Hand-over note after the visit to the school-broadcast company

They run live online technology lessons and build and repair their own studio equipment. They want a servo-driven, six-legged hobby robot that pupils steer over the web: forward, backward, left, right and wave. We build one this year.

**Use**
- It walks indoors on a dry table and crosses 1 m within 45 s.
- Its feet must clear cable covers 15 mm high.
- A lesson needs 45 minutes of walking on one charge.
- Pupils should see the joints, boards and wiring. Large surfaces are to be in the company's blue.

**Limits**
- Standing, it goes on a shelf space 500 mm wide, 400 mm deep and 320 mm high.
- It weighs 1.5 kg at most, as the presenter lifts it with one hand.
- Any one foot must bear 6 N upward together with a 4 N sideways push. The leg may give way, but nothing may break.
- The battery connector must stand a 20 N pull.
- One hand must be able to cut all drives at once.

**What it must fit**
- Their chargers serve 4.8 V NiMH packs through XT30 connectors, rated 15 A.
- Their staff program Arduino Uno R3 boards (68.6 x 53.3 mm, 7 to 12 V in).
- Their web service talks to an imp001 Wi-Fi card (24 x 32 x 2.1 mm) on its 5 V April board.
- They stock standard-size hobby servos and want to replace drives from that stock.

**Money and workshop**
- Materials and bought parts should stay near 300 dollars.
- We're a small model and display workshop. A single robot can't pay for tooling, we don't fold sheet metal, and one person has a week for the build.

# The design

**1. What one foot carries**

The robot walks on three feet at a time: two on one side and one on the other. The lone foot takes about half the weight. My first mass estimate is 1.1 kg. Adding up the pieces gives about 1.2 kg, and half of that is the brief's 6 N. The 4 N sideways push acts at the end of a long leg, so it governs the bending of the leg plate.

**2. Two axes a leg, not three**

A third axis would let each foot move in a straight line. It also means 18 servos. With 0.8 A for a stalled hip servo and 1.6 A for a stalled lift servo, twelve ask 6 x 0.8 + 6 x 1.6 = 14.4 A. Six more of the hip kind make 19.2 A, over the XT30's 15 A, and add 240 g. I take two axes: a vertical hip axis for swing and a level axis for lift. Twelve signals also fill the Uno's pins D2 to D13 exactly.

**3. The servo cases are the joint's frame**

Folded brackets would hold each pair well, but we don't fold metal. Instead the two servos lie end to end with crossed shafts, joined by hot-melt glue.
- Each servo has one ear lying on the other's case, which sets the right angle while the glue cools.
- Each case reaches 30.2 mm past its shaft. With a 1.6 mm glue gap, the axes are 62 mm apart.
- At its widest, in the first step, a standing foot puts 6 N 106 mm from the joint. The 19.8 mm square bond then sees 6 x 106 / (19.8³ / 6) = 0.49 MPa. The sideways push adds 0.3 MPa of bending, and both loads together about 0.5 MPa of twist. The ears and outer beads help, but creep needs a test.

**4. Strong servos only where they lift**

That foot lies 75 mm outboard of its lift axis, so the full load asks 6 N x 0.075 m = 0.45 N m.
- The 40 g servo stalls at 0.31 N m and can't lift that. The lifts get 55 g metal-gear servos: 0.8 N m at stall, 0.4 N m taken as rated. This worst case exceeds the rating. In steady walking the lone foot lies under 40 mm out and asks under 0.24 N m, but how long a servo can hold the full 0.45 N m is to be tested.
- The hips turn about a vertical axis and don't lift the weight, so the 40 g servo stays there. I estimate its walking peak at 0.12 N m.

**5. The hip shaft bends**

Nothing supports the far side of a hip servo. With the foot 137 mm out, 31 mm aside and 173 mm below the spline, 6 N and 4 N together give √(0.82² + 0.88²) = 1.2 N m. The spline's 5.3 mm root with its M3 bore has a section modulus of 13.1 mm³, so it sees 92 MPa. Acetal yields near 65 MPa, so I specify a brass output, which yields near 300.

**6. Flat plates in blue acrylic**

The deck and legs are 3 mm cast acrylic, coloured right through and laser cut. Together they weigh about 305 g. In 3 mm aluminium they would weigh 690 g and take the robot to 1.6 kg. Thinner aluminium could meet the mass, but it needs paint and puts metal under open solder joints.

The leg's shank is most stressed at the inner corner, where it's 32 mm wide. The sideways push gives 4 x 124 / (32 x 3² / 6) = 10 MPa there, against about 70 MPa. A 1.5 mm radius keeps a crack from starting.

**7. Plates stand 4 mm off the horns**

The horn's centre screw has a 2.4 mm head. At each horn, four turned stand-offs hold the plate 4 mm off, which leaves 1.6 mm over that head. An 11 mm plate screw then passes 3 mm of plate, 4 mm of stand-off and 2.5 mm of horn, and only its 1.5 mm point comes out.

**8. The deck is also the wiring loom**

The deck is an octagon, 192 x 277 mm, with hips at x ±74 mm and 80 mm apart along each side. The outermost holes keep 5.4 mm of edge.
- Three openings of 60, 60 and 55 mm pass four servo leads each. The breadboard rests on the web between two of them and leaves about 24 mm of each clear.
- Lift leads hang in loops and hip leads in bights below the deck. I reckon on 285 mm at most of their 300 mm at the ends of swing.
- The Uno stands on 4 mm foam pads, so its joints clear the screw heads below by 1.3 mm. Tape covers three of those four heads.

**9. Fourteen amperes beside a breadboard**

Breadboard clips suit signals, not stalled servos. A small two-sided board with 2 oz copper carries the drive current from a 17.5 A screw terminal to twelve servo plugs. Each 3 A pin feeds one servo. Plus is the middle row and the third row is dead, so a reversed plug does no harm.

The Uno needs 7 V or more, so a 9 V block feeds the logic and the 4.8 V pack feeds only the drives. A resettable fuse in the pack holds 4.5 A and trips at 8.9 A. The logic lead has a 0.5 A fuse.

**10. Stop and charge from below**

A printed cradle under the deck's near end holds a two-pole rocker switch and the XT30 socket. One pole cuts the drives and the other the logic. The pack's plug pulls out downward and goes straight to a charger.

**11. Walking on a deck that flexes**

With two axes, a foot's height changes with its reach, so the deck can't simply slide forward at one height. In each stride after the first it turns 16° about a point 180 mm out on the lone foot's side, alternately left and right. That advances it 2 x 180 x sin 8° = 50 mm in about 1.5 s.

The unribbed deck may let free feet sag by about 3 mm. New feet therefore stop 4 mm over their spots, and the deck then sways across all six, which lowers the new feet and lifts the old ones. The rest stance is wider, so the first two hand-overs have only 2.4 mm and a foot may touch early; a trial must show whether it drags.

**Making**
- Deck and six legs: laser cut, holes before outline. The same leg, turned over, serves the other side.
- 48 stand-offs: turned from 6061-T6 bar in one chucking, so both seats are cut faces.
- Cradle: printed in PETG, switch face on the bed, without support.
- Bus board: etched FR4.
- Servos, horns, screws, boards, cells, switch and connectors: bought.

**Assembly and service**
1. Centre the servos, glue the pairs, then fit horns and centre screws. The plates will hide these screws.
2. Put a bead of hot glue on each foot.
3. Epoxy the stand-offs into each leg plate and drive its screws before the epoxy sets, so they take the horn's pattern.
4. Screw the six leg units under the deck in the same way.
5. Fit switch and socket to the cradle and glue it on.
6. Mount breadboard, Uno, Wi-Fi board and batteries, then the bus board and plugs. Tie the cradle's leads and connect the pack last, switched off.

A leg plate comes off with four screws. A servo change means parting a glued pair or swapping it whole. The middle right hip also needs the Uno lifted, the far right one the Wi-Fi card drawn out, and the near right and middle left ones some tape peeled back.

**Check against the brief**
- One robot, no tooling, no folded metal: met. One person's week for the build: to be tested.
- Web steering and the five commands: the given boards are fitted, but the model only walks forward and waves. The other three gaits and the boards' software are still to be written, then tested.
- 1 m in 45 s: 29 s without slip; to be tested. The fastest swing, 240°/s, is close to the hip servo's 260°/s.
- 15 mm foot clearance: 20° of lift gives 169 x (cos 13.4° − cos 33.4°) = 23 mm, about 20 mm after sag; to be tested.
- 45 minutes: 2 Ah at an estimated 2 A gives an hour. The 9 V block's nominal 0.55 Ah would last over two at 0.2 A, but it yields less at that drain and is spent for the Uno once it falls below 7 V; both to be tested.
- Shelf space: missed. While the servos hold it standing it takes about 450 x 320 x 275 mm, wires included, but switched off, it sinks and its feet may spread past 500 mm. It can't stay powered on a shelf, so before release it needs a loose stand that carries the body at standing height, clear of the hanging leads. Still to be worked out are where the stand can bear on the deck between those leads, and how the slack legs are kept within the 500 mm. The model doesn't have this stand.
- 1.5 kg: met, about 1.2 kg, though above my first estimate.
- 6 N and 4 N on a foot: leg shank and hip shaft have margin by calculation; the leg's stand-off holes, the deck, the horns, the glue and the bought servos are to be tested. The hip servo gives way at about 2.3 N sideways at the widest reach and 3 N at the lone foot at rest (0.31 N m over 137 and 101 mm), as allowed.
- 20 N on the connector: about 0.12 MPa on its glued long sides and under 0.1 MPa where the cradle is glued to the deck; both bonds to be tested.
- One-handed cut-off: one push on the rocker opens the lead to all twelve servos. Its pole is rated 10 A, roughly what the pack gives into stalled servos, so a stop at stall isn't shown. That current must be measured, and a stronger switch fitted if it's higher. There's no brake, so the legs go slack and the robot sinks.
- Given boards, pack voltage, connector and servo size: met, with 9 V at the Uno, 5 V at the April board and a 4.8 V pack on an XT30.
- Drives from their stock: open. We must ask whether they hold, or will add, the stronger lift servo and a hip servo with a brass output.
- Visible workings: met, as no cover encloses joints, boards or wiring. Deck and legs are blue, but the company must still name its shade.
- 300 dollars: not costed; the parts list must be priced before release. Twelve servos instead of eighteen, weaker servos at the hips, flat sheet and glued joints serve it.

The pack can't feed twelve stalled servos: it gives roughly 10 A until its fuse trips. The flexible deck and the hot-melt joints are the weak spots of this light, cheap single robot, and they stay open: if they fail under load or creep, the deck needs ribs and each servo pair a printed frame.

design.py (build123d, millimetres) builds the pieces and their assembly, and ends with product, the parts list, where each made piece names the folder of its shop programs. Its other words: bodies: what moves as one, the first standing still; joins: how the copies of a body hold; joints: a tree, each at 0 in the pose drawn; cables: drawn only; order: each copy with the way it comes from, and how far; show: about six seconds of the product at work; yearly: how many are made in a year; spec: the ratings, loads, sizes and flows of such a product; drives: what moves each axis; tools: tool points with their payload; balances: it walks, flies, swims or balances. Part 1 of 2:

FILE: design.py
import math
from functools import cache

from build123d import *


# Deck. Its top is z = 0 for all that stands on it; the near end (-y) carries the cell pack.
SHEET = 3  # cast acrylic, deck and legs
DECK_W, DECK_END_W = 192, 64
DECK_NEAR, DECK_FAR = -155, 122
SIDE_NEAR, SIDE_FAR = -91, 97  # ends of the long sides
OPENINGS = [(-57, 60), (16, 60), (84, 55)]  # ways for the leads: y, diameter
HIP_X, HIP_PITCH = 74, 80
HIP_Y = {"near": -HIP_PITCH, "middle": 0, "far": HIP_PITCH}
SCREW_CIRCLE, SCREW_COUNT = 30, 4  # the horn's pattern
PLATE_HOLE = 3.2  # takes a stand-off's spigot and its glue

# Leg plate, from the lift axis: x outward, y up
LEG_POINT, LEG_SHOULDER, LEG_KNEE = (-30.5, 0), (-4, 26.5), (85, 9)
LEG_TOE, LEG_HEEL = (42, -164), (32.5, -157)
LEG_CROOK, LEG_CHIN = (41, -36), (-4, -27)
CROOK_R = 1.5  # keeps a crack from starting in the loaded corner
LEG_SCREW_ANGLE = 45
TIP_R = 2.2  # bead of hot glue round the foot

# Standard-size hobby servo (Futaba S3003 outline): shaft on z, the ears' underside on z = 0, long end at -x
SERVO_L, SERVO_W, SERVO_AXIS = 40.4, 19.8, 10.2
SERVO_FLOOR, SERVO_SHOULDER, SERVO_TOP = -26.6, 6.5, 9.5
SERVO_MID = SERVO_AXIS - SERVO_L / 2
SERVO_SEAMS, SEAM = (-24, -1.5), 0.25
SERVO_CORNER, FLOOR_BEVEL, SHOULDER_BEVEL = 1, 1.2, 1.3
CROWN_L, CROWN_W, CROWN_RAMP, CROWN_LEAN = 27.5, 18, 2.5, 1  # raised cover over the gears
LABEL_X, LABEL_L, LABEL_W, LABEL_DEPTH = -17, 13, 13, 0.3
EAR_L, EAR_W, EAR_T = 55.2, 18, 2.5
EAR_HOLE, EAR_PITCH = 4.4, (49.5, 10)
EAR_POCKET, EAR_RIM_D = (5.5, 16, 0.4), 5.8  # under each ear, round the rims of its holes
RIB_W, RIB_H = 1.5, 2.5
BOSS_D, BOSS_TOP = 12, 11
BUSH_D, BUSH_DEPTH = 6, 4
CASE_SCREW_PITCH, CASE_SCREW_D, CASE_SCREW_L = (35.6, 15.4), 2, 27
CASE_HEAD_D, CASE_HEAD_H, CASE_POCKET_D = 3.6, 1.5, 4.8
DIMPLE_X, DIMPLE_D = -21, 3  # under the motor
FLOOR_PANEL_X, FLOOR_PANEL = -15, (4, 15, 0.2)
FLOOR_LINE_X = -18.5  # mould line between the panel and the dimple
GROMMET_Z, GROMMET = -23, (2.5, 6.5, 4)
SPLINE_D, SPLINE_ROOT, SPLINE_TEETH, SPLINE_TOP = 5.8, 5.3, 25, 15  # Futaba 25-tooth spline
PACK_VOLTS, SERVO_TRAVEL = 4.8, 180
# Both kinds of servo have this case, with motor, four spur stages, potentiometer and driver in it, and a brass output, which takes the leg's bending. The lift servos carry the robot and have metal gears
STALL_NM = {"swing": 0.31, "lift": 0.8}  # torque, current and speed at the pack's voltage
STALL_AMPS = {"swing": 0.8, "lift": 1.6}
SERVO_SPEED = {"swing": 260, "lift": 280}

# Round horn and its fastenings
HORN_D, HORN_T, HORN_TOP = 36, 2.5, 16
HUB_D, HUB_FOOT = 9, 11.5
HORN_SPARE_HOLE = 1.5
HORN_CENTRE_HOLE = 3.2  # passes either servo's horn screw
EJECTOR_CIRCLE, EJECTOR_D, EJECTOR_DEPTH = 20, 4, 0.2  # marks in its back
HORN_SCREW_D, HORN_SCREW_L, HORN_SCREW_PITCH, HORN_HEAD_D, HORN_HEAD_H = 3, 6, 0.5, 5.6, 2.4  # ISO 7045 M3 x 6, in either servo's tapped brass output
SCREW_D, SCREW_L, SCREW_PITCH = 2.1, 11, 0.8  # it forms its thread right through the horn, and the nylon locks it; only the point comes out
WASHER_D, WASHER_T, HEAD_D, HEAD_H = 5.2, 0.5, 3.8, 1.9
# Stand-offs lift each plate over the horn's screw, and the plate screws pass freely through them
STANDOFF_L, STANDOFF_D, STANDOFF_BORE = 4, 3.4, 2.2
RIM_D, RIM_T = 5, 0.5
SPIGOT_D, SPIGOT_L, SPIGOT_LEAD = 3, 2, 0.2  # glued into the plate, which locates the stand-off and keeps it captive
STACK = HORN_TOP + STANDOFF_L  # from a servo's ears to the plate that it carries

# Servo pair: end to end, each with one ear lying on the other's side
GLUE_GAP = 1.6
REACH = 2 * (SERVO_L - SERVO_AXIS) + GLUE_GAP  # hip axis to lift axis
DROP = STACK + SERVO_W / 2  # deck's underside to lift axis
TOP_BEAD = [(29, -10), (34, -12), (41, -10), (43, -4), (42, 2), (44, 8), (40, 13), (33, 13), (29, 8), (28, 0)]  # over the hip servo's ear: x, y
SIDE_BEAD = [(33, 1), (26, 2), (20, 0), (18, -6), (19, -12), (20, -19), (26, -22), (32, -20), (34, -10)]  # over the lift servo's ear: x, z
BEAD_LAYERS = [(-0.5, 1), (1.8, 0.93), (3.3, 0.68), (4, 0.25)]  # height and share of the outline
GLUE_DROPS, DROP_R = [(43, -8), (43.5, 10), (37, 13)], 2.5  # at the top bead's edge: x, y
GLUE_RUN_R, GLUE_RUN_L = 3, 18  # fillet down the corner behind the pair

# Stance: side, row, swing toward the far end, lift
LEGS = {
    "near right": (1, "near", -19, 5.5),
    "middle right": (1, "middle", 19, 3),
    "far right": (1, "far", 42, 0),
    "near left": (-1, "near", -11, 2.5),
    "middle left": (-1, "middle", 18, -1),
    "far left": (-1, "far", 45, 7),
}
SWING_CENTRE = {"near": -25, "middle": 10, "far": 50}  # at the servo's centre pulse
MIDDLE_SWING = (-45, 60)  # beyond this a middle leg meets its neighbours' hip servos; the others use the servo's whole travel
ASIDE = {  # where its neighbours must stand for a leg to swing all the way
    "near": {"far": 90, "middle": MIDDLE_SWING[1]},
    "middle": {"near": -75, "far": 90},
    "far": {"near": -75, "middle": MIDDLE_SWING[0]},
}
TRIPOD = ("near right", "far right", "middle left")

# Solderless breadboard, 400 points at 2.54 pitch
PITCH, PIN, PIN_L = 2.54, 0.64, 6
BREAD_AT, BREAD_W, BREAD_L, BREAD_H = (1, -19.5), 54.6, 82.5, 8.5
BREAD_ROWS, BREAD_COLUMNS, RAIL_GROUP = 30, 5, 5
FIRST_COLUMN, RAIL_MINUS, RAIL_PLUS = 1.5 * PITCH, 8.5 * PITCH, 9.5 * PITCH  # from the middle
RAIL_SEAM, TROUGH = 7 * PITCH, 2.5
MOUTH, MOUTH_DEPTH = 1.1, 1
DOVETAIL_PITCH, DOVETAILS, DOVETAIL_ROOT, DOVETAIL_W, DOVETAIL_L, DOVETAIL_H = 21, 3, 3, 4, 1.5, 6  # lugs at the near end, slots at the far one
GRIP = 0.04  # how far a spring contact closes on its pin or card
CONTACT = PIN - GRIP

# Plugs
HOUSING_H, LINK_H, JUMPER_D, JUMPER_H = 14, 2.5, 2.3, 9
HOUSING_T, WIRE_WAY, WIRE_WAY_DEPTH = 2.5, 1.6, 3
LATCH_Z, LATCH_WINDOW = 7, (1.5, 0.5, 2.5)

# Servo bus: a board under the twelve plugs, from the plus pin of the farthest; its header's long tails stand in the breadboard's rails
SERVO_COUNT = 2 * len(LEGS)
BUS_X, BUS_Y, BUS_R = (-5.5, 6.5), (-43.5, 2.5), 1
BUS_LIFT, HEADER_HOLE = 1.2, 1  # its clipped pins rest on the breadboard
# Two-pole screw terminal (Phoenix PT 1.5/2-3.5-H) on the bus board: plus is the farther pole, and the wires enter from +x
TERMINAL_AT, TERMINAL_PITCH, TERMINAL_FRONT, TERMINAL_BACK, TERMINAL_H = (-1.4, -39), 3.5, 4.5, 3.1, 9.2
TERMINAL_PIN, TERMINAL_HOLE, TERMINAL_SCREW_D, TERMINAL_SCREW_H = 0.9, 1.2, 2.8, 2
CAGE, CAGE_Z, CAGE_WAY = (4.6, 2.8, 4.6), 3.3, 2.1

# Cradle for the switch and the pack's socket, glued under the deck below the pack, between the sweeps of the near legs; from the top of its face
CRADLE_Y, CRADLE_W, CRADLE_H, CRADLE_WALL = -113, 37, 22, 2.4
ROOF_L, ROOF_T = 25, 2
PRINT_PLAY, LEAD_IN = 0.2, 0.4
TIE_Y, ARM_L, ARM_H, NECK_H = 37, 41.5, 8, 4  # the arm to which the four leads are tied
TIE_W, TIE_T, TIE_HEAD = 2.5, 1, (5, 4.7, 3.6)
# Two-pole rocker switch in the standard 19.2 x 13 cut-out, from the back of its rim; it is drawn on
SWITCH_X, SWITCH_Z = -4.5, -11
SWITCH_RIM, SWITCH_CUT, SWITCH_DEPTH, SWITCH_PLAY = (21, 15, 2), (19.2, 13), 12.5, 0.3
SWITCH_TAB, SWITCH_TAB_PITCH = (0.8, 4.8, 7.5), 7
SNAP_FROM, SNAP_TO, SNAP_L, SNAP_H, SNAP_W = 0.8, 2.9, 8, 0.7, 6
ROCKER_R, ROCKER_W, ROCKER_DEPTH, ROCKER_TILT, ROCKER_PIN = 8.3, 11, 2, 10, 1.2
# XT30 pair, from the socket's mouth, which faces the floor; the bevelled end is minus
XT30_X, XT30_Y, HOLDER_H = 13.3, 9.5, 11
XT30, XT30_KEY, XT30_WALL, XT30_PLAY = (5.2, 10.2), 1.5, 0.6, 0.1
XT30_SOCKET_L, XT30_GRIP_L, XT30_NOSE_L = 9.5, 6.5, 6
XT30_PITCH, XT30_PIN, XT30_PIN_L, CUP_D, CUP_L = 5, 2, 5, 3, 3  # the solder cups are sleeved
# The sleeve in the red lead over the block battery holds the logic rail's fuse
SLEEVE_AT, SLEEVE_WAY = (-46, -24, 24), (12, -14, 17)  # its lower end, and the way it points
SLEEVE_D, SLEEVE_L = 4, 12

# Arduino Uno R3, from the corner by the barrel socket
UNO_AT, UNO_TURN, PCB_T = (92, -46.5), 92, 1.6
PADS_AT, PAD_PITCH, PAD_W, PAD_H = (34, 26), (40, 35), 8, 4  # it stands on four foam pads, its solder joints 1.3 above the screw heads
SOLDER_H, LUG_H = 0.8, 1.5
UNO_OUTLINE = [(0, 0), (66, 0), (66, 2.5), (68.6, 5.1), (68.6, 37.8), (66, 40.4), (66, 51.8), (64.5, 53.3), (0, 53.3)]
UNO_HOLES, UNO_HOLE_D = [(14, 2.5), (15.2, 50.8), (66, 7.6), (66, 35.6)], 3.2
UNO_HEADERS = {"power": (27.94, 2.54, 8), "analog": (50.8, 2.54, 6), "high": (18.8, 50.8, 10), "low": (45.72, 50.8, 8)}  # first pin, ways
HEADER_H = 8.5
USB_AT, USB, USB_MOUTH, USB_TONGUE = (1.8, 38.1), (16.2, 12, 10.9), (9, 8.5, 7.8), (8, 5.6, 3.2)  # USB type B
USB_KEY = 1.5  # the mouth's upper corners
JACK_X, JACK_Y, JACK_L, JACK_W, JACK_H, JACK_FACE = -1.8, 7.6, 14, 9, 11, 3.5  # 5.5 x 2.1 barrel socket
JACK_BORE, JACK_PIN = 6.3, 2
DIP_AT, DIP = (46.4, 16.4), (35.5, 9.8, 7.5)  # ATmega328P in its socket
UNO_CHIPS = [(19.9, 34.5, 5, 5, 1), (7.6, 17.5, 3.5, 6.5, 1.7), (22, 16, 4.3, 2.6, 2), (10, 27, 4.5, 3.2, 1)]  # x, y and size
UNO_SMALL_PARTS, SMALL_PART = [(12, 33), (13, 38), (13, 41), (24, 41), (28, 34), (28, 37), (28, 42), (33, 44), (59, 36)], (2, 1.2, 0.8)  # lamps, resistors and capacitors
UNO_ICSP = [(64.9, 27.9, 2, 3), (18.3, 46, 3, 2)]
UNO_CAPS, CAP_D, CAP_H = [(18.3, 8.6), (25.4, 8.6)], 6.3, 5.5
CRYSTAL_AT, CRYSTAL = (18.8, 26.2), (11, 4.5, 3.5)
RESET_AT, RESET, RESET_D = (6.3, 49), (6, 6, 2.5), 3.2
UNO_LUGS, LUG_D = [(5, 32.6), (5, 43.6)], 1.5

# Electric Imp April board with its SD-size card, from the middle of its far edge
APRIL_AT, APRIL_W, APRIL_L = (54, 76), 32.5, 52
APRIL_ROW_Y, APRIL_WAYS = -50, 11
APRIL_TILT = math.degrees(math.atan((PIN_L - PCB_T) / -APRIL_ROW_Y))  # its near end stands on the plugs' pins
SLOT_Y, SLOT, SLOT_WALL = -18, (28, 29, 3.3), 0.3
CARD_END, CARD, CARD_Z = 4, (24, 32, 2.1), 0.9
MINI_AT, MINI_USB = (11, -41.5), (9.2, 7.7, 4)
APRIL_CHIPS = [(-12.5, -43, 5, 5, 4), (-4, -38, 3, 3, 1.5), (2, -39, 2.5, 2, 1.2)]

CELL_D, CELL_L, CELL_NUB, CELL_NUB_H, CELLS = 14.3, 50.3, 5.1, 1.2, 4
CELL_PITCH = 14.5  # room for the largest HR6
PACK_AT, WRAP_T, WRAP_END, WRAP_SAG = (-2, -119), 0.5, 1.5, 1
WRAP_LAPS = [-19, 11, 19]  # edges of the turns of tape, from the pack's middle
LEAD_WAY, LEAD_WAY_Z = (3, 4.6), -2.5  # the wrap binds both leads to the pack's left end, as far as its far corner
STRIP_W, STRIP_T = 5, 0.2  # nickel strips, spot-welded to the cells' ends
FUSE_L, FUSE_BODY_L, FUSE_W, FUSE_T = 26, 14, 10, 0.8  # strap fuse between the two middle cells
PACK_L, PACK_H = CELL_L + 2 * (STRIP_T + WRAP_END), CELL_PITCH + 2 * WRAP_T
BLOCK_AT, BLOCK_W, BLOCK_H, BLOCK_L, BLOCK_R = (-43, -4), 26.5, 17.5, 46.2, 2.2
BLOCK_RIM, BLOCK_RIM_H = 1.5, 0.5  # the jacket is rolled over its floor
STUD_PITCH, STUD_D, SOCKET_D, STUD_H = 12.7, 5.8, 8.6, 2.3
CLIP_W, CLIP_H, CLIP_T = 26, 13, 5.5
CLIP_NOSE_D, CLIP_NOSE_L = 4.5, 3  # where its leads leave

# PVC insulating tape
TAPE_W, TAPE_T = 19, 0.2
PACK_TAPE_Y, PACK_TAPE = -120.5, (-58, 62)  # each pair: where the strip begins and ends
BLOCK_TAPE = (-110.5, 48)
SIDE_TAPE = [(-93, -28), (-78, -37), (-56.5, -16), (-56.5, 2), (-66, 2)]
SIDE_FLAP_H = 12
UNO_TAPE_Y, UNO_TAPE = 22.1, (-32, 75)
APRIL_TAPE_Y, APRIL_TAPE = 48.5, (23, 96)
LINER_AT, LINER_L = (86, -9), 62  # covers the screw heads under the Uno
TENT = 10  # how far from a part the tape meets the deck

# Wires
LEAD_D, JUMPER_WIRE_D, POWER_WIRE_D = 1.2, 1.3, 2

ON_FLOOR = (Align.CENTER, Align.CENTER, Align.MIN)
HANGING = (Align.CENTER, Align.CENTER, Align.MAX)


def screw_circle(start=0):
    return PolarLocations(SCREW_CIRCLE / 2, SCREW_COUNT, start)


def hip_centres():
    return [(side * HIP_X, HIP_Y[row]) for side, row, *_ in LEGS.values()]


def make_deck():
    right = [(DECK_END_W / 2, DECK_NEAR), (DECK_W / 2, SIDE_NEAR), (DECK_W / 2, SIDE_FAR), (DECK_END_W / 2, DECK_FAR)]
    with BuildPart() as deck:
        with BuildSketch():
            Polygon(*right, *[(-x, y) for x, y in reversed(right)], align=None)
            for y, diameter in OPENINGS:
                with Locations((0, y)):
                    Circle(diameter / 2, mode=Mode.SUBTRACT)
            with Locations(*hip_centres()), screw_circle():
                Circle(PLATE_HOLE / 2, mode=Mode.SUBTRACT)
        extrude(amount=SHEET)
    return deck.part


def make_leg():
    with BuildPart() as leg:
        with BuildSketch() as outline:
            Polygon(LEG_POINT, LEG_CHIN, LEG_CROOK, LEG_HEEL, LEG_TOE, LEG_KNEE, LEG_SHOULDER, align=None)
            fillet(outline.vertices().sort_by_distance((*LEG_CROOK, 0))[0], CROOK_R)
            with screw_circle(LEG_SCREW_ANGLE):
                Circle(PLATE_HOLE / 2, mode=Mode.SUBTRACT)
        extrude(amount=SHEET)
    return leg.part


def make_foot_tip():
    heel, toe = Vector(*LEG_HEEL, SHEET / 2), Vector(*LEG_TOE, SHEET / 2)
    plate = make_leg()
    with BuildPart() as tip:
        with Locations(Plane(origin=(heel + toe) / 2, z_dir=toe - heel)):
            Cylinder(TIP_R, (toe - heel).length)
        with Locations(*[Plane(origin=end, z_dir=toe - heel).location for end in (heel, toe)]):
            Sphere(TIP_R)
        add(plate, mode=Mode.SUBTRACT)
    return tip.part


def case_screw_places():
    return [Pos(SERVO_MID, 0, SERVO_FLOOR + CASE_HEAD_H) * corner * Rot(180, 0, 0) for corner in GridLocations(*CASE_SCREW_PITCH, 2, 2).local_locations]


@cache
def servo_shell():
    """The case with its ears and ribs, before seams and holes."""
    with BuildPart() as shell:
        with Locations((SERVO_MID, 0, SERVO_FLOOR)):
            Box(SERVO_L, SERVO_W, SERVO_SHOULDER - SERVO_FLOOR, align=ON_FLOOR)
        with Locations((SERVO_MID, 0, 0)):
            Box(EAR_L, EAR_W, EAR_T, align=ON_FLOOR)
        with BuildSketch(Plane.XZ):
            with Locations((SERVO_MID, EAR_T)):
                Polygon((-EAR_L / 2, 0), (EAR_L / 2, 0), (SERVO_L / 2, RIB_H), (-SERVO_L / 2, RIB_H), align=None)
        extrude(amount=RIB_W / 2, both=True)
    return shell.part


def make_servo_case():
    shell = servo_shell()
    with BuildPart() as case:
        add(shell)
        chamfer(case.faces().sort_by(Axis.Z)[0].edges().filter_by(Axis.X), FLOOR_BEVEL)
        chamfer(case.faces().sort_by(Axis.Z)[-1].edges().sort_by(Axis.X)[0], SHOULDER_BEVEL)
        chamfer(case.faces().sort_by(Axis.Z)[-1].edges().filter_by(Axis.X), SERVO_CORNER / 2)
        fillet(case.edges().filter_by(Axis.Z).filter_by(lambda e: abs(abs(e.center().X - SERVO_MID) - EAR_L / 2) < 0.01), SERVO_CORNER)
        for z, lean, ramp in ((SERVO_SHOULDER, 0, 0), (SERVO_TOP, CROWN_LEAN, CROWN_RAMP)):  # cover over the gears
            with BuildSketch(Plane.XY.offset(z)):
                with BuildLine():
                    half, end = CROWN_W / 2 - lean, ramp - CROWN_L
                    Polyline((0, half), (end, half), (end, -half), (0, -half))
                    ThreePointArc((0, -half), (half, 0), (0, half))
                make_face()
        loft(ruled=True)
        with Locations((LABEL_X, 0, SERVO_TOP)):
            Box(LABEL_L, LABEL_W, LABEL_DEPTH, align=HANGING, mode=Mode.SUBTRACT)
        with Locations((0, 0, BOSS_TOP)):
            Cylinder(BOSS_D / 2, BOSS_TOP - SERVO_SHOULDER, align=HANGING)
            Cylinder(BUSH_D / 2, BUSH_DEPTH, align=HANGING, mode=Mode.SUBTRACT)
        for z in SERVO_SEAMS:  # floor, middle and top part
            with BuildSketch(Plane.XY.offset(z)):
                with Locations((SERVO_MID, 0)):
                    Rectangle(SERVO_L + 1, SERVO_W + 1)
                    Rectangle(SERVO_L - 2 * SEAM, SERVO_W - 2 * SEAM, mode=Mode.SUBTRACT)
            extrude(amount=SEAM, mode=Mode.SUBTRACT)
        with BuildSketch(), Locations((SERVO_MID, 0)):
            with GridLocations((EAR_L + SERVO_L) / 2, 1, 2, 1):
                Rectangle(*EAR_POCKET[:2])
            with GridLocations(*EAR_PITCH, 2, 2):
                Circle(EAR_RIM_D / 2, mode=Mode.SUBTRACT)
        extrude(amount=EAR_POCKET[2], mode=Mode.SUBTRACT)
        with Locations((SERVO_MID, 0, 0)), GridLocations(*EAR_PITCH, 2, 2):
            Cylinder(EAR_HOLE / 2, EAR_T, align=ON_FLOOR, mode=Mode.SUBTRACT)
        with Locations(*case_screw_places()):
            Cylinder(CASE_POCKET_D / 2 + SEAM, CASE_HEAD_H, align=ON_FLOOR, mode=Mode.SUBTRACT)
            Cylinder(CASE_SCREW_D / 2, CASE_SCREW_L + 1, align=HANGING, mode=Mode.SUBTRACT)
        with Locations((DIMPLE_X, 0, SERVO_FLOOR)):
            Cylinder(DIMPLE_D / 2, 1, align=ON_FLOOR, mode=Mode.SUBTRACT)
        with Locations((FLOOR_PANEL_X, 0, SERVO_FLOOR)):
            Box(*FLOOR_PANEL, align=ON_FLOOR, mode=Mode.SUBTRACT)
        with Locations((FLOOR_LINE_X, 0, SERVO_FLOOR)):
            Box(SEAM, *FLOOR_PANEL[1:], align=ON_FLOOR, mode=Mode.SUBTRACT)
        with Locations((SERVO_AXIS, 0, GROMMET_Z)):  # grommet, with the way for the flat lead
            Box(2 * GROMMET[0], *GROMMET[1:])
            Box(2 * GROMMET[0], 3 * LEAD_D + 0.6, LEAD_D + 0.4, mode=Mode.SUBTRACT)
    return case.part


def spline_outline():
    return [Vector((SPLINE_ROOT if k % 2 else SPLINE_D) / 2, 0).rotate(Axis.Z, 180 * k / SPLINE_TEETH) for k in range(2 * SPLINE_TEETH)]


def make_servo_output():
    with BuildPart() as output:
        with Locations((0, 0, BOSS_TOP - BUSH_DEPTH)):
            Cylinder(BUSH_D / 2 - 0.04, BUSH_DEPTH + HUB_FOOT - BOSS_TOP, align=ON_FLOOR)
        with BuildSketch(Plane.XY.offset(HUB_FOOT)):
            Polygon(*spline_outline(), align=None)
        extrude(amount=SPLINE_TOP - HUB_FOOT)
        with Locations((0, 0, SPLINE_TOP)):
            Hole(HORN_SCREW_D / 2, HORN_SCREW_L)
    return output.part


def make_horn():
    with BuildPart() as horn:
        with Locations((0, 0, HORN_TOP)):
            Cylinder(HORN_D / 2, HORN_T, align=HANGING)
            Cylinder(HUB_D / 2, HORN_TOP - HUB_FOOT, align=HANGING)
            Hole(HORN_CENTRE_HOLE / 2)
            with screw_circle():
                Hole(SCREW_D / 2)
            with screw_circle(180 / SCREW_COUNT):
                Hole(HORN_SPARE_HOLE / 2)
        with Locations((0, 0, HORN_TOP - HORN_T)), PolarLocations(EJECTOR_CIRCLE / 2, SCREW_COUNT, 180 / SCREW_COUNT):
            Cylinder(EJECTOR_D / 2, EJECTOR_DEPTH, align=ON_FLOOR, mode=Mode.SUBTRACT)
        with BuildSketch(Plane.XY.offset(HUB_FOOT)):
            Polygon(*spline_outline(), align=None)
        extrude(amount=SPLINE_TOP - HUB_FOOT, mode=Mode.SUBTRACT)
    return horn.part


def pan_screw(diameter, length, head_d, head_h, point, washer=None):
    """A cross-recessed pan head on z = 0, its shank toward -z."""
    with BuildPart() as screw:
        Cylinder(head_d / 2, head_h, align=ON_FLOOR)
        fillet(screw.edges().sort_by(Axis.Z)[-1], head_h * 0.45)
        if washer:
            Cylinder(washer[0] / 2, washer[1], align=ON_FLOOR)
        Cylinder(diameter / 2, length - point, align=HANGING)
        with Locations((0, 0, point - length)):
            Cone(diameter / 10, diameter / 2, point, align=HANGING)
        with BuildSketch(Plane.XY.offset(head_h)):
            with PolarLocations(0, 2, angular_range=180):
                Rectangle(head_d * 0.55, head_d * 0.14)
        extrude(amount=-head_h * 0.6, mode=Mode.SUBTRACT)
    return screw.part


def make_plate_screw():
    return pan_screw(SCREW_D, SCREW_L, HEAD_D, HEAD_H, 1.5, (WASHER_D, WASHER_T))


def make_horn_screw():
    return pan_screw(HORN_SCREW_D, HORN_SCREW_L, HORN_HEAD_D, HORN_HEAD_H, HORN_SCREW_PITCH)


def make_case_screw():
    return pan_screw(CASE_SCREW_D, CASE_SCREW_L, CASE_HEAD_D, CASE_HEAD_H, 0.5)


def make_standoff():
    with BuildPart() as standoff:
        Cylinder(STANDOFF_D / 2, STANDOFF_L, align=HANGING)
        with Locations((0, 0, 0), (0, 0, RIM_T - STANDOFF_L)):
            Cylinder(RIM_D / 2, RIM_T, align=HANGING)
        Cylinder(SPIGOT_D / 2, SPIGOT_L, align=ON_FLOOR)
        chamfer(standoff.edges().sort_by(Axis.Z)[-1], SPIGOT_LEAD)
        Hole(STANDOFF_BORE / 2)
    return standoff.part


# Both servos of a pair, from the hip axis at the deck's underside, x outward
HIP_SERVO = Pos(0, 0, -STACK) * Rot(0, 0, 180)


def lift_servo(side):
    return Pos(REACH, -side * SERVO_W / 2, -DROP) * Rot(side * 90, 0, 0)


def bead(outline):
    """A puddle of glue on z = 0."""
    middle = sum((Vector(*point) for point in outline), Vector()) / len(outline)
    with BuildPart() as puddle:
        for high, share in BEAD_LAYERS:
            with BuildSketch(Plane.XY.offset(high)):
                with BuildLine():
                    Spline(*[middle + (Vector(*point) - middle) * share for point in outline], periodic=True)
                make_face()
        loft()
    return puddle.part


def make_right_bond():
    cases = [place * servo_shell() for place in (HIP_SERVO, lift_servo(1))]
    beads = [Pos(0, 0, -STACK) * bead(TOP_BEAD), Pos(0, -SERVO_W / 2, -STACK) * Rot(90, 0, 0) * bead(SIDE_BEAD)]
    with BuildPart() as bond:
        with Locations((REACH / 2, 0, -DROP)):
            Box(GLUE_GAP, SERVO_W, SERVO_W)
        add(beads)
        with Locations(*[(x, y, -STACK) for x, y in GLUE_DROPS]):
            Sphere(DROP_R)
        with Locations(((REACH + GLUE_GAP) / 2 - GLUE_RUN_R / 10, (SERVO_W + GLUE_RUN_R / 5) / 2, -STACK)):
            Cone(GLUE_RUN_R / 2, GLUE_RUN_R, GLUE_RUN_L, align=HANGING)
        add(cases, mode=Mode.SUBTRACT)
    return bond.part


def make_left_bond():
    right = make_right_bond()
    with BuildPart() as bond:
        add(right)
        mirror(about=Plane.XZ, mode=Mode.REPLACE)
    return bond.part


def row_y(row):
    """Rows count from the far end."""
    return ((BREAD_ROWS - 1) / 2 - row) * PITCH


def rail_y(hole):
    """The rails' holes come in groups of five."""
    return row_y(hole + hole // RAIL_GROUP) - PITCH / 2


def make_breadboard():
    holes = [(side * (FIRST_COLUMN + column * PITCH), row_y(row)) for side in (-1, 1) for column in range(BREAD_COLUMNS) for row in range(BREAD_ROWS)]
    holes += [(side * x, rail_y(hole)) for side in (-1, 1) for x in (RAIL_MINUS, RAIL_PLUS) for hole in range(RAIL_GROUP**2)]
    with BuildPart() as board:
        with BuildSketch():
            RectangleRounded(BREAD_W, BREAD_L, 1)
        extrude(amount=BREAD_H)
        for y, mode in ((-BREAD_L / 2, Mode.ADD), (BREAD_L / 2, Mode.SUBTRACT)):
            with BuildSketch(), Locations((0, y)), GridLocations(DOVETAIL_PITCH, 1, DOVETAILS, 1):
                Polygon((-DOVETAIL_W / 2, -DOVETAIL_L), (DOVETAIL_W / 2, -DOVETAIL_L), (DOVETAIL_ROOT / 2, 0), (-DOVETAIL_ROOT / 2, 0), align=None)
            extrude(amount=DOVETAIL_H, mode=mode)
        with Locations((0, 0, BREAD_H)):
            Box(TROUGH, BREAD_L - 2 * PITCH, TROUGH, align=HANGING, mode=Mode.SUBTRACT)
            with GridLocations(2 * RAIL_SEAM, 1, 2, 1):
                Box(2 * SEAM, BREAD_L, 1, align=HANGING, mode=Mode.SUBTRACT)
        with Locations(*[BREAD.inverse() * pin for pin in BREAD_PINS]):  # the spring clips, where they grip a pin
            Box(CONTACT, CONTACT, PIN_L + 0.5, align=HANGING, mode=Mode.SUBTRACT)
        with Locations(*[(x, y, BREAD_H) for x, y in holes]):
            Box(MOUTH, MOUTH, 2 * MOUTH_DEPTH, align=HANGING, mode=Mode.SUBTRACT)
    return board.part


CHANNELS = range(SERVO_COUNT)  # from the far end of the rails
BUS_ROWS = [(0, rail_y(k) - rail_y(0)) for k in CHANNELS]
TERMINAL_POLES = [(0, TERMINAL_PITCH / 2), (0, -TERMINAL_PITCH / 2)]  # plus, minus


def make_bus_board():
    with BuildPart() as board:
        with BuildSketch():
            with Locations((sum(BUS_X) / 2, sum(BUS_Y) / 2)):
                RectangleRounded(BUS_X[1] - BUS_X[0], BUS_Y[1] - BUS_Y[0], BUS_R)
            with Locations(*BUS_ROWS), GridLocations(PITCH, 1, 3, 1):
                Circle(HEADER_HOLE / 2, mode=Mode.SUBTRACT)
            with Locations(TERMINAL_AT), Locations(*TERMINAL_POLES):
                Circle(TERMINAL_HOLE / 2, mode=Mode.SUBTRACT)
        extrude(amount=PCB_T)
    return board.part


def make_pin_header():
    """Three rows as on a receiver: minus at +x, plus in the middle and a dead row, so that a plug turned round does no harm. Pins between the rails' groups are drawn out."""
    last = BUS_ROWS[-1][1]
    with BuildPart() as header:
        with Locations((0, last / 2)):
            Box(3 * PITCH, PITCH - last, LINK_H, align=ON_FLOOR)
        with Locations(*BUS_ROWS):
            with GridLocations(PITCH, 1, 3, 1):
                Box(PIN, PIN, LINK_H + PIN_L, align=ON_FLOOR)
                Box(PIN, PIN, PCB_T + BUS_LIFT, align=HANGING)
            with Locations((0, 0), (PITCH, 0)):  # only the dead row's tails are clipped
                Box(PIN, PIN, PCB_T + BUS_LIFT + PIN_L, align=HANGING)
    return header.part


def make_terminal_housing():
    with BuildPart() as housing:
        with Locations(((TERMINAL_FRONT - TERMINAL_BACK) / 2, 0)):
            Box(TERMINAL_FRONT + TERMINAL_BACK, 2 * TERMINAL_PITCH, TERMINAL_H, align=ON_FLOOR)
        chamfer(housing.edges().filter_by(Axis.Y).group_by(Axis.Z)[-1].sort_by(Axis.X)[-1], TERMINAL_FRONT / 2)
        with Locations(*TERMINAL_POLES):
            Cylinder(TERMINAL_PIN / 2, CAGE_Z, align=ON_FLOOR, mode=Mode.SUBTRACT)
            with Locations((0, 0, CAGE_Z)):
                Box(*CAGE, mode=Mode.SUBTRACT)
                Box(TERMINAL_FRONT, CAGE[1], CAGE[1], align=(Align.MIN, Align.CENTER, Align.CENTER), mode=Mode.SUBTRACT)
                Cylinder(TERMINAL_SCREW_D / 2, TERMINAL_H, align=ON_FLOOR, mode=Mode.SUBTRACT)
    return housing.part


def make_terminal_clamps():
    """Both cages with their screws and pins."""
    top = CAGE_Z + CAGE[2] / 2
    with BuildPart() as clamps:
        with Locations(*TERMINAL_POLES):
            with Locations((0, 0, CAGE_Z)):
                Box(*CAGE)
                Cylinder(TERMINAL_PIN / 2, CAGE_Z + PCB_T + BUS_LIFT, align=HANGING)
                Box(CAGE[0], CAGE_WAY, CAGE_WAY, mode=Mode.SUBTRACT)
            with Locations((0, 0, top)):
                Cylinder(TERMINAL_SCREW_D / 2, TERMINAL_SCREW_H, align=ON_FLOOR)
            with Locations((0, 0, top + TERMINAL_SCREW_H)):
                Box(TERMINAL_SCREW_D, 2 * SEAM, TERMINAL_SCREW_H / 3, align=HANGING, mode=Mode.SUBTRACT)
    return clamps.part


def xt30_outline(grow=0):
    with BuildSketch() as outline:
        Rectangle(XT30[0] + 2 * grow, XT30[1] + 2 * grow)
        chamfer(outline.vertices().group_by(Axis.Y)[0], XT30_KEY + grow * math.tan(math.radians(30)))
    return outline.sketch


def xt30_poles(z):
    return Locations((0, XT30_PITCH / 2, z), (0, -XT30_PITCH / 2, z))


def make_cradle():
    half = CRADLE_W / 2
    arm_top, arm_foot = SWITCH_Z + ARM_H / 2, SWITCH_Z - ARM_H / 2
    pocket, shoulder = xt30_outline(PRINT_PLAY), XT30_SOCKET_L - CRADLE_H
    with BuildPart() as cradle:
        Box(CRADLE_W, CRADLE_WALL, CRADLE_H, align=(Align.CENTER, Align.MIN, Align.MAX))
        Box(CRADLE_W, ROOF_L, ROOF_T, align=(Align.CENTER, Align.MIN, Align.MAX))
        with BuildSketch(Plane.YZ.offset(-half)):  # side wall, ending in the arm
            Polygon((0, 0), (0, -CRADLE_H), (ROOF_L, -CRADLE_H), (TIE_Y - TIE_W, arm_foot), (ARM_L, arm_foot), (ARM_L, arm_top), (TIE_Y - TIE_W, arm_top), (ROOF_L, 0), align=None)
            with Locations((TIE_Y, SWITCH_Z)), PolarLocations(NECK_H / 2, 2, 90):  # notches for the tie
                Polygon((0, -TIE_W / 2 - PRINT_PLAY), (ARM_H / 2, -TIE_W / 2 - PRINT_PLAY - ARM_H / 2), (ARM_H / 2, TIE_W / 2 + PRINT_PLAY + ARM_H / 2), (0, TIE_W / 2 + PRINT_PLAY), align=None, mode=Mode.SUBTRACT)
        extrude(amount=CRADLE_WALL)
        with Locations((XT30_X, 0, -CRADLE_H)):  # the socket's holder
            Box(2 * (half - XT30_X), XT30_Y + sum(XT30) / 2 + CRADLE_WALL, HOLDER_H, align=(Align.CENTER, Align.MIN, Align.MIN))
        with BuildSketch(Plane.XY.offset(shoulder)), Locations((XT30_X, XT30_Y)):
            add(pocket)
            with Locations((0, XT30[1] / 2 + PRINT_PLAY)):  # a gable, which prints without support
                RegularPolygon(XT30[0] / 2 + PRINT_PLAY, 4)
        extrude(amount=-XT30_SOCKET_L, mode=Mode.SUBTRACT)
        chamfer(cradle.faces().sort_by(Axis.Z)[0].inner_wires()[0].edges(), LEAD_IN)
        with Locations((XT30_X, XT30_Y, shoulder)):  # way for the solder cups
            Box(CUP_D + 2 * PRINT_PLAY, XT30_PITCH + CUP_D + 2 * PRINT_PLAY, CUP_L, align=ON_FLOOR, mode=Mode.SUBTRACT)
        with Locations((SWITCH_X, 0, SWITCH_Z)):
            Box(SWITCH_CUT[0] + PRINT_PLAY, 2 * CRADLE_WALL, SWITCH_CUT[1] + PRINT_PLAY, mode=Mode.SUBTRACT)
        chamfer(cradle.faces().sort_by(Axis.Y)[0].edges(), LEAD_IN)
    return cradle.part


def make_cable_tie():
    """Drawn tight round the arm's neck and two pairs of leads."""
    wide = CRADLE_WALL + 2 * POWER_WIRE_D
    with BuildPart() as tie:
        with BuildSketch(Plane.XZ):
            RectangleRounded(wide + 2 * TIE_T, NECK_H + 2 * TIE_T, TIE_T)
            Rectangle(wide, NECK_H, mode=Mode.SUBTRACT)
        extrude(amount=TIE_W / 2, both=True)
        with Locations((CRADLE_WALL + (TIE_HEAD[0] - wide) / 2 + PRINT_PLAY, 0, -NECK_H / 2)):
            Box(*TIE_HEAD, align=HANGING)
    return tie.part


def switch_tab(pole, side):
    """Pole 1 carries the servo rail and -1 the logic rail; side 0 comes from the battery and 1 goes to the load."""
    return Pos(-side * SWITCH_TAB_PITCH, pole * SWITCH_TAB_PITCH / 2, -SWITCH_DEPTH)


def make_switch_housing():
    long, wide = (size - SWITCH_PLAY for size in SWITCH_CUT)
    with BuildPart() as housing:
        Box(*SWITCH_RIM, align=ON_FLOOR)
        chamfer(housing.faces().sort_by(Axis.Z)[-1].edges(), LEAD_IN)
        Box(long, wide, SWITCH_DEPTH, align=HANGING)
        with BuildSketch(Plane.XZ):  # snap wedges
            Polygon((long / 2, -SNAP_FROM), (long / 2, -SNAP_L), (long / 2 + SNAP_H, -SNAP_TO), align=None)
            mirror(about=Plane.YZ)
        extrude(amount=SNAP_W / 2, both=True)
        with Locations((0, 0, SWITCH_RIM[2])):  # well for the rocker
            Box(2 * ROCKER_R + SWITCH_PLAY, ROCKER_W + SWITCH_PLAY, SWITCH_DEPTH / 2, align=HANGING, mode=Mode.SUBTRACT)
        with Locations((0, 0, SWITCH_RIM[2] / 2)):
            Cylinder(ROCKER_PIN / 2 + 0.05, ROCKER_W + ROCKER_PIN + 0.1, rotation=(90, 0, 0), mode=Mode.SUBTRACT)
        with Locations(*[switch_tab(pole, side) for pole in (1, -1) for side in (0, 1)]):
            Box(*SWITCH_TAB, align=HANGING)
    return housing.part


def make_switch_rocker():
    low = SWITCH_RIM[2] / 2 + SWITCH_PLAY
    high = low + ROCKER_R * math.tan(math.radians(ROCKER_TILT))
    with BuildPart() as rocker:
        with BuildSketch(Plane.XZ):
            Circle(ROCKER_R)
            Polygon((0, low), (-ROCKER_R, high), (-ROCKER_R, -ROCKER_DEPTH), (ROCKER_R, -ROCKER_DEPTH), (ROCKER_R, high), align=None, mode=Mode.INTERSECT)
        extrude(amount=ROCKER_W / 2, both=True)
        Cylinder(ROCKER_PIN / 2, ROCKER_W + ROCKER_PIN, rotation=(90, 0, 0))
    return rocker.part


def make_power_socket():
    outside, mouth = xt30_outline(), xt30_outline(-XT30_WALL)
    with BuildPart() as socket:
        extrude(outside, XT30_SOCKET_L)
        extrude(mouth, XT30_NOSE_L, mode=Mode.SUBTRACT)
        with xt30_poles(XT30_NOSE_L):
            Cylinder(XT30_PIN / 2, XT30_PIN_L, align=HANGING)
        with xt30_poles(XT30_SOCKET_L):
            Cylinder(CUP_D / 2, CUP_L, align=ON_FLOOR)
            Cylinder(POWER_WIRE_D / 2 + 0.05, CUP_L, align=ON_FLOOR, mode=Mode.SUBTRACT)
    return socket.part


def make_pack_plug():
    """Its live contacts lie inside the nose."""
    outside, nose = xt30_outline(), xt30_outline(-XT30_WALL - XT30_PLAY / 2)
    with BuildPart() as plug:
        extrude(outside, -XT30_GRIP_L)
        extrude(nose, XT30_NOSE_L)
        chamfer(plug.faces().sort_by(Axis.Z)[-1].edges(), LEAD_IN)
        with xt30_poles(XT30_NOSE_L):
            Cylinder((XT30_PIN - GRIP) / 2, XT30_NOSE_L, align=HANGING, mode=Mode.SUBTRACT)
        with xt30_poles(-XT30_GRIP_L):
            Cylinder(CUP_D / 2, CUP_L, align=HANGING)
            Cylinder(POWER_WIRE_D / 2 + 0.05, CUP_L, align=HANGING, mode=Mode.SUBTRACT)
    return plug.part


def make_logic_fuse():
    with BuildPart() as fuse:
        Cylinder(SLEEVE_D / 2, SLEEVE_L, align=ON_FLOOR)
        chamfer(fuse.edges().filter_by(GeomType.CIRCLE), LEAD_IN)
        with Locations((0, 0, 0), (0, 0, SLEEVE_L)):
            Cylinder(POWER_WIRE_D / 2 + 0.05, 2 * POWER_WIRE_D, mode=Mode.SUBTRACT)
    return fuse.part


def make_servo_plug():
    """Three ways at 2.54: black at +x, red in the middle; the white wire is drawn out of the third."""
    with BuildPart() as plug:
        Box(3 * PITCH, HOUSING_T, HOUSING_H, align=ON_FLOOR)
        chamfer(plug.edges().filter_by(Axis.Z).group_by(Axis.Y)[0], 0.4)  # key
        with GridLocations(PITCH, 1, 3, 1):
            Box(CONTACT, CONTACT, PIN_L + 0.5, align=ON_FLOOR, mode=Mode.SUBTRACT)
        with Locations((0, (HOUSING_T - LATCH_WINDOW[1]) / 2, LATCH_Z)), GridLocations(PITCH, 1, 3, 1):
            Box(*LATCH_WINDOW, align=ON_FLOOR, mode=Mode.SUBTRACT)
        with Locations((0, 0, HOUSING_H)), GridLocations(PITCH, 1, 3, 1):
            Box(WIRE_WAY, WIRE_WAY, WIRE_WAY_DEPTH, align=HANGING, mode=Mode.SUBTRACT)
    return plug.part


def make_signal_plug():
    with BuildPart() as plug:
        Box(HOUSING_T, HOUSING_T, HOUSING_H, align=ON_FLOOR)
        Box(PIN, PIN, PIN_L, align=HANGING)
        with Locations((0, 0, HOUSING_H)):
            Box(WIRE_WAY, WIRE_WAY, WIRE_WAY_DEPTH, align=HANGING, mode=Mode.SUBTRACT)
    return plug.part

def make_jumper_plug():
    with BuildPart() as plug:
        Cylinder(JUMPER_D / 2, JUMPER_H, align=ON_FLOOR)
        Box(PIN, PIN, PIN_L, align=HANGING)
        with Locations((0, 0, JUMPER_H)):
            Hole(WIRE_WAY / 2, WIRE_WAY_DEPTH)
    return plug.part


def make_uno_board():
    with BuildPart() as board:
        with BuildSketch():
            Polygon(*UNO_OUTLINE, align=None)
            with Locations(*UNO_HOLES):
                Circle(UNO_HOLE_D / 2, mode=Mode.SUBTRACT)
        extrude(amount=-PCB_T)
    return board.part


def make_foam_pad():
    with BuildPart() as pad:
        Box(PAD_W, PAD_W, PAD_H, align=HANGING)
    return pad.part


def header_pins(name):
    x, y, ways = UNO_HEADERS[name]
    return [(x + way * PITCH, y) for way in range(ways)]


def icsp_pins():
    return [Pos(x, y) * pin for x, y, along, across in UNO_ICSP for pin in GridLocations(PITCH, PITCH, along, across).local_locations]


def make_uno_sockets():
    jack_z = JACK_H - JACK_W / 2
    with BuildPart() as sockets:
        for name, (x, y, ways) in UNO_HEADERS.items():
            with Locations((x + (ways - 1) * PITCH / 2, y)):
                Box(ways * PITCH, HOUSING_T, HEADER_H, align=ON_FLOOR)
            with Locations(*[(*pin, HEADER_H) for pin in header_pins(name)]):
                Box(MOUTH, MOUTH, MOUTH_DEPTH, align=HANGING, mode=Mode.SUBTRACT)
                Box(CONTACT, CONTACT, PIN_L + 0.5, align=HANGING, mode=Mode.SUBTRACT)
        jack = Plane.YZ.offset(JACK_X).shift_origin((JACK_X, JACK_Y, jack_z))
        with BuildSketch(jack):
            Circle(JACK_W / 2 - 0.4)
            Rectangle(JACK_W - 0.8, jack_z, align=(Align.CENTER, Align.MAX))
        extrude(amount=JACK_L)
        with Locations((JACK_X + JACK_FACE / 2, JACK_Y)):
            Box(JACK_FACE, JACK_W, JACK_H, align=ON_FLOOR)
        with BuildSketch(jack):
            Circle(JACK_BORE / 2)
        extrude(amount=JACK_L - JACK_FACE, mode=Mode.SUBTRACT)
        for x, y, *size in [(*DIP_AT, *DIP), *UNO_CHIPS]:
            with Locations((x, y)):
                Box(*size, align=ON_FLOOR)
        with Locations(*UNO_SMALL_PARTS):
            Box(*SMALL_PART, align=ON_FLOOR)
        with Locations(*icsp_pins()):
            Box(PITCH, PITCH, LINK_H, align=ON_FLOOR)
    return sockets.part


def make_uno_metal():
    usb_front = USB_AT[0] - USB[0] / 2
    with BuildPart() as metal:
        with Locations(USB_AT):
            Box(*USB, align=ON_FLOOR)
        with BuildSketch(Plane.YZ.offset(usb_front)) as mouth:
            with Locations((USB_AT[1], USB[2] / 2)):
                Rectangle(*USB_MOUTH[1:])
            chamfer(mouth.vertices().group_by(Axis.Y)[-1], USB_KEY)
        extrude(amount=USB_MOUTH[0], mode=Mode.SUBTRACT)
        with Locations((usb_front + USB_MOUTH[0], USB_AT[1], USB[2] / 2)):
            Box(USB[0] / 3, *USB_MOUTH[1:], align=(Align.MIN, Align.CENTER, Align.CENTER), mode=Mode.SUBTRACT)
        with BuildSketch(Plane.YZ.offset(JACK_X + JACK_L - JACK_FACE)):
            with Locations((JACK_Y, JACK_H - JACK_W / 2)):
                Circle(JACK_PIN / 2)
        extrude(amount=JACK_FACE + 1 - JACK_L)
        with Locations(*UNO_CAPS):
            Cylinder(CAP_D / 2, CAP_H, align=ON_FLOOR)
        with BuildSketch():
            with Locations(CRYSTAL_AT):
                SlotOverall(*CRYSTAL[:2])
        extrude(amount=CRYSTAL[2])
        with Locations(RESET_AT):
            Box(*RESET, align=ON_FLOOR)
            Cylinder(RESET_D / 2, RESET[2] + 1, align=ON_FLOOR)
        with Locations((0, 0, LINK_H)), Locations(*icsp_pins()):
            Box(PIN, PIN, PIN_L, align=ON_FLOOR)
        with Locations(*[(*pin, -PCB_T) for name in UNO_HEADERS for pin in header_pins(name)]):  # solder joints
            Cone(PIN / 2, MOUTH * 0.7, SOLDER_H, align=HANGING)
        with Locations(*[(*lug, -PCB_T) for lug in UNO_LUGS]):
            Cylinder(LUG_D / 2, LUG_H, align=HANGING)
    return metal.part


def make_uno_tongue():
    with BuildPart() as tongue:
        with Locations((USB_AT[0] - USB[0] / 2 + USB_MOUTH[0] - USB_TONGUE[0] / 2, USB_AT[1], USB[2] / 2)):
            Box(*USB_TONGUE)
        with Locations((USB_AT[0] - USB[0] / 2 + USB_MOUTH[0], USB_AT[1], USB[2] / 2)):
            Box(USB[0] / 3, *USB_MOUTH[1:], align=(Align.MIN, Align.CENTER, Align.CENTER))
    return tongue.part


def april_pin(way):
    """Ways count from 0 at the left: ground is 1, supply 2, then the imp's pins."""
    return Pos((way - (APRIL_WAYS - 1) / 2) * PITCH, APRIL_ROW_Y, PCB_T)


def make_april_board():
    with BuildPart() as board:
        with Locations((0, -APRIL_L / 2)):
            Box(APRIL_W, APRIL_L, PCB_T, align=ON_FLOOR)
        with Locations(*[april_pin(way) for way in range(APRIL_WAYS)]):
            Hole(1 / 2)
    return board.part


def make_april_slot():
    with BuildPart() as slot:
        with Locations((0, SLOT_Y, PCB_T)):
            Box(*SLOT, align=ON_FLOOR)
        with Locations((0, CARD_END - CARD[1] / 2, PCB_T + CARD_Z)):
            Box(CARD[0] - GRIP, *CARD[1:], align=ON_FLOOR, mode=Mode.SUBTRACT)
        with Locations((0, SLOT_Y + SLOT[1] / 2, PCB_T + SLOT[2])):  # thumb notch
            Cylinder(CARD[0] * 0.45, SLOT_WALL, align=HANGING, mode=Mode.SUBTRACT)
    return slot.part


def make_april_usb():
    with BuildPart() as socket:
        with Locations((*MINI_AT, PCB_T)):
            Box(*MINI_USB, align=ON_FLOOR)
        with Locations((MINI_AT[0] + 1, MINI_AT[1], PCB_T + MINI_USB[2] / 2)):
            Box(MINI_USB[0] - 2, MINI_USB[1] - 0.8, MINI_USB[2] - 0.8, mode=Mode.SUBTRACT)
    return socket.part


def make_april_chips():
    with BuildPart() as chips:
        for x, y, *size in APRIL_CHIPS:
            with Locations((x, y, PCB_T)):
                Box(*size, align=ON_FLOOR)
    return chips.part


def make_imp_card():
    with BuildPart() as card:
        with BuildSketch(Plane.XY.offset(PCB_T + CARD_Z)):
            with Locations((0, CARD_END - CARD[1] / 2)):
                RectangleRounded(*CARD[:2], 1)
        extrude(amount=CARD[2])
    return card.part


def make_cell():
    with BuildPart() as cell:
        Cylinder(CELL_D / 2, CELL_L - CELL_NUB_H, align=ON_FLOOR)
        chamfer(cell.edges().filter_by(GeomType.CIRCLE), 0.4)
        Cylinder(CELL_NUB / 2, CELL_L, align=ON_FLOOR)
    return cell.part


def make_cell_link():
    with BuildPart() as link:
        with BuildSketch(Plane.YZ):
            SlotCenterToCenter(CELL_PITCH, STRIP_W)
        extrude(amount=STRIP_T / 2, both=True)
    return link.part


def make_pack_fuse():
    with BuildPart() as fuse:
        with Locations((STRIP_T / 2, 0, 0)):
            Box(STRIP_T, FUSE_L, STRIP_W, align=(Align.MAX, Align.CENTER, Align.CENTER))
            Box(FUSE_T, FUSE_BODY_L, FUSE_W, align=(Align.MAX, Align.CENTER, Align.CENTER))
    return fuse.part


def cell_y(cell):
    """Cells count from the far one, whose plus end is at the left."""
    return ((CELLS - 1) / 2 - cell) * CELL_PITCH


def make_cell_tab():
    with BuildPart() as tab:
        with BuildSketch(Plane.YZ):
            RectangleRounded(STRIP_W, 2 * STRIP_W, 1)
        extrude(amount=STRIP_T / 2, both=True)
    return tab.part


def pack_body(wall, end):
    """The cells with tape of that thickness round them, sagging between them, and over their ends."""
    with BuildPart() as body:
        with BuildSketch(Plane.YZ) as section:
            with GridLocations(CELL_PITCH, 1, CELLS, 1):
                Circle(CELL_PITCH / 2 + wall)
            Rectangle((CELLS - 1) * CELL_PITCH, CELL_PITCH + 2 * (wall - WRAP_SAG))
            fillet(section.vertices().filter_by(lambda v: abs(v.Y) > CELL_PITCH / 4), CELL_PITCH / 4 - wall)
        extrude(amount=CELL_L / 2 + STRIP_T + end, both=True)
        if end:
            fillet([edge for face in body.faces().filter_by(Axis.X) for edge in face.edges()], end)
    return body.part


def make_pack_wrap():
    outside, under, inside = pack_body(WRAP_T, WRAP_END), pack_body(WRAP_T - TAPE_T, WRAP_END - TAPE_T), pack_body(0, 0)
    run = 2 * (cell_y(0) + STRIP_W)
    leads, way = Plane.XZ.offset(-run / 2), (-(CELL_L + LEAD_WAY[0]) / 2 - STRIP_T, LEAD_WAY_Z)
    with BuildPart() as wrap:
        add(outside)
        with Locations(*[(0, y) for y in WRAP_LAPS]):
            Box(2 * PACK_L, 2 * SEAM, PACK_H, align=ON_FLOOR, mode=Mode.SUBTRACT)
        add(under)
        with BuildSketch(leads), Locations(way):
            RectangleRounded(LEAD_WAY[0] + 2 * WRAP_T, LEAD_WAY[1] + 2 * WRAP_T, 1 + WRAP_T)
        extrude(amount=run)
        add(inside, mode=Mode.SUBTRACT)
        with BuildSketch(leads), Locations(way):
            RectangleRounded(*LEAD_WAY, 1)
        extrude(amount=run - WRAP_END, both=True, mode=Mode.SUBTRACT)
        with Locations((-CELL_L / 2, 0, 0)):  # room for the fuse
            Box(FUSE_T, FUSE_BODY_L, FUSE_W, align=(Align.MAX, Align.CENTER, Align.CENTER), mode=Mode.SUBTRACT)
    return wrap.part


def make_block_battery():
    with BuildPart() as battery:
        with BuildSketch():
            RectangleRounded(BLOCK_W, BLOCK_H, BLOCK_R)
        extrude(amount=BLOCK_L)
        chamfer([edge for face in battery.faces().filter_by(Axis.Z) for edge in face.edges()], 0.5)
        with BuildSketch():
            RectangleRounded(BLOCK_W - 2 * BLOCK_RIM, BLOCK_H - 2 * BLOCK_RIM, BLOCK_R - BLOCK_RIM)
        extrude(amount=BLOCK_RIM_H, mode=Mode.SUBTRACT)
        with Locations((-BLOCK_W / 2, 0, 0)):  # the jacket's seam
            Box(2 * SEAM, 2 * SEAM, BLOCK_L, align=ON_FLOOR, mode=Mode.SUBTRACT)
        with Locations((STUD_PITCH / 2, 0, BLOCK_L)):
            Cylinder(STUD_D / 2, STUD_H, align=ON_FLOOR)
        with Locations((-STUD_PITCH / 2, 0, BLOCK_L)):
            Cylinder(SOCKET_D / 2, STUD_H, align=ON_FLOOR)
    return battery.part


def make_block_clip():
    with BuildPart() as clip:
        with BuildSketch(Plane.XY.offset(BLOCK_L)):
            RectangleRounded(CLIP_W, CLIP_H, 4)
        extrude(amount=CLIP_T)
        fillet(clip.faces().sort_by(Axis.Z)[-1].edges(), 1.2)
        with BuildSketch(Plane.YZ.offset(CLIP_W / 2)):
            with Locations((CLIP_NOSE_D / 2, BLOCK_L + CLIP_T / 2)):
                Circle(CLIP_NOSE_D / 2)
        extrude(amount=CLIP_NOSE_L, both=True)
        with Locations((STUD_PITCH / 2, 0, BLOCK_L)):
            Cylinder(STUD_D / 2, STUD_H, align=ON_FLOOR, mode=Mode.SUBTRACT)
        with Locations((-STUD_PITCH / 2, 0, BLOCK_L)):
            Cylinder(SOCKET_D / 2, STUD_H, align=ON_FLOOR, mode=Mode.SUBTRACT)
    return clip.part


def tape_section(path):
    """The tape's edge, lying on the left of a path that runs toward +x."""
    path = [Vector(*point) for point in path]
    ups = [Vector(0, 0, 1).cross(b - a).normalized() for a, b in zip(path, path[1:])]
    back = [point + (a + b) * (TAPE_T / (1 + a.dot(b))) for point, a, b in zip(path, [ups[0], *ups], [*ups, ups[-1]])]
    with BuildSketch() as section:
        Polygon(*path, *reversed(back), align=None)
    return section.sketch


def press_over_screws(heads):
    """Raises the tape that is being built over the screw heads under it."""
    with Locations(*heads):
        Cone(WASHER_D / 2 + 0.6 + TAPE_T, HEAD_D / 2 + TAPE_T, HEAD_H + TAPE_T, align=ON_FLOOR)
        Cone(WASHER_D / 2 + 0.6, HEAD_D / 2, HEAD_H, align=ON_FLOOR, mode=Mode.SUBTRACT)


def make_pack_tape():
    left, right, high = PACK_AT[0] - PACK_L / 2, PACK_AT[0] + PACK_L / 2, PACK_H * 0.7
    outside, inside = [PACK * pack_body(WRAP_T + layer, WRAP_END + layer) for layer in (TAPE_T, 0)]
    ends = [tape_section([(PACK_TAPE[0], 0), (left - TENT, 0), (left, high)]), tape_section([(right, high), (right + TENT, 0), (PACK_TAPE[1], 0)])]
    with BuildPart() as tape:
        add(outside)
        with Locations((PACK_AT[0], PACK_TAPE_Y, high - 1)):
            Box(2 * PACK_L, TAPE_W, PACK_H, align=ON_FLOOR, mode=Mode.INTERSECT)
        add(inside, mode=Mode.SUBTRACT)
        with BuildSketch(Plane.XZ.offset(-PACK_TAPE_Y)):
            add(ends)
        extrude(amount=TAPE_W / 2, both=True)
    return tape.part


def make_block_tape():
    foot, top = BLOCK_AT[1], BLOCK_AT[1] - BLOCK_L
    clip, clip_top = top - CLIP_T, (BLOCK_H + CLIP_H) / 2
    section = tape_section([(BLOCK_TAPE[0], 0), (clip - TENT / 2, 0), (clip, BLOCK_H - clip_top), (clip, clip_top), (top, BLOCK_H), (foot, BLOCK_H), (foot + TENT, 0), (BLOCK_TAPE[1], 0)])
    with BuildPart() as tape:
        with BuildSketch(Plane.YZ.offset(BLOCK_AT[0])):
            add(section)
        extrude(amount=TAPE_W / 2, both=True)
    return tape.part


def make_side_tape():
    wall, (_, start) = BLOCK_AT[0] - BLOCK_W / 2, SIDE_TAPE[2]
    with BuildPart() as tape:
        with BuildSketch():
            Polygon(*SIDE_TAPE, align=None)
        extrude(amount=TAPE_T)
        with Locations((wall, start, 0)):  # the end that is stuck to the battery
            Box(2 * TAPE_T, TAPE_W / 2, SIDE_FLAP_H, align=(Align.MAX, Align.MIN, Align.MIN))
        press_over_screws([(SCREW_CIRCLE / 2 - HIP_X, HIP_Y["middle"]), (-HIP_X, HIP_Y["middle"] - SCREW_CIRCLE / 2)])
    return tape.part


def make_liner_tape():
    with BuildPart() as tape:
        with Locations(LINER_AT):
            Box(TAPE_W, LINER_L, TAPE_T, align=ON_FLOOR)
        press_over_screws([(HIP_X + SCREW_CIRCLE / 2, HIP_Y["middle"]), *[(HIP_X, HIP_Y["middle"] + way * SCREW_CIRCLE / 2) for way in (-1, 1)]])
    return tape.part


UNO = Pos(*UNO_AT, PAD_H + PCB_T) * Rot(0, 0, UNO_TURN)
APRIL = Pos(*APRIL_AT) * Rot(-APRIL_TILT, 0, 0)
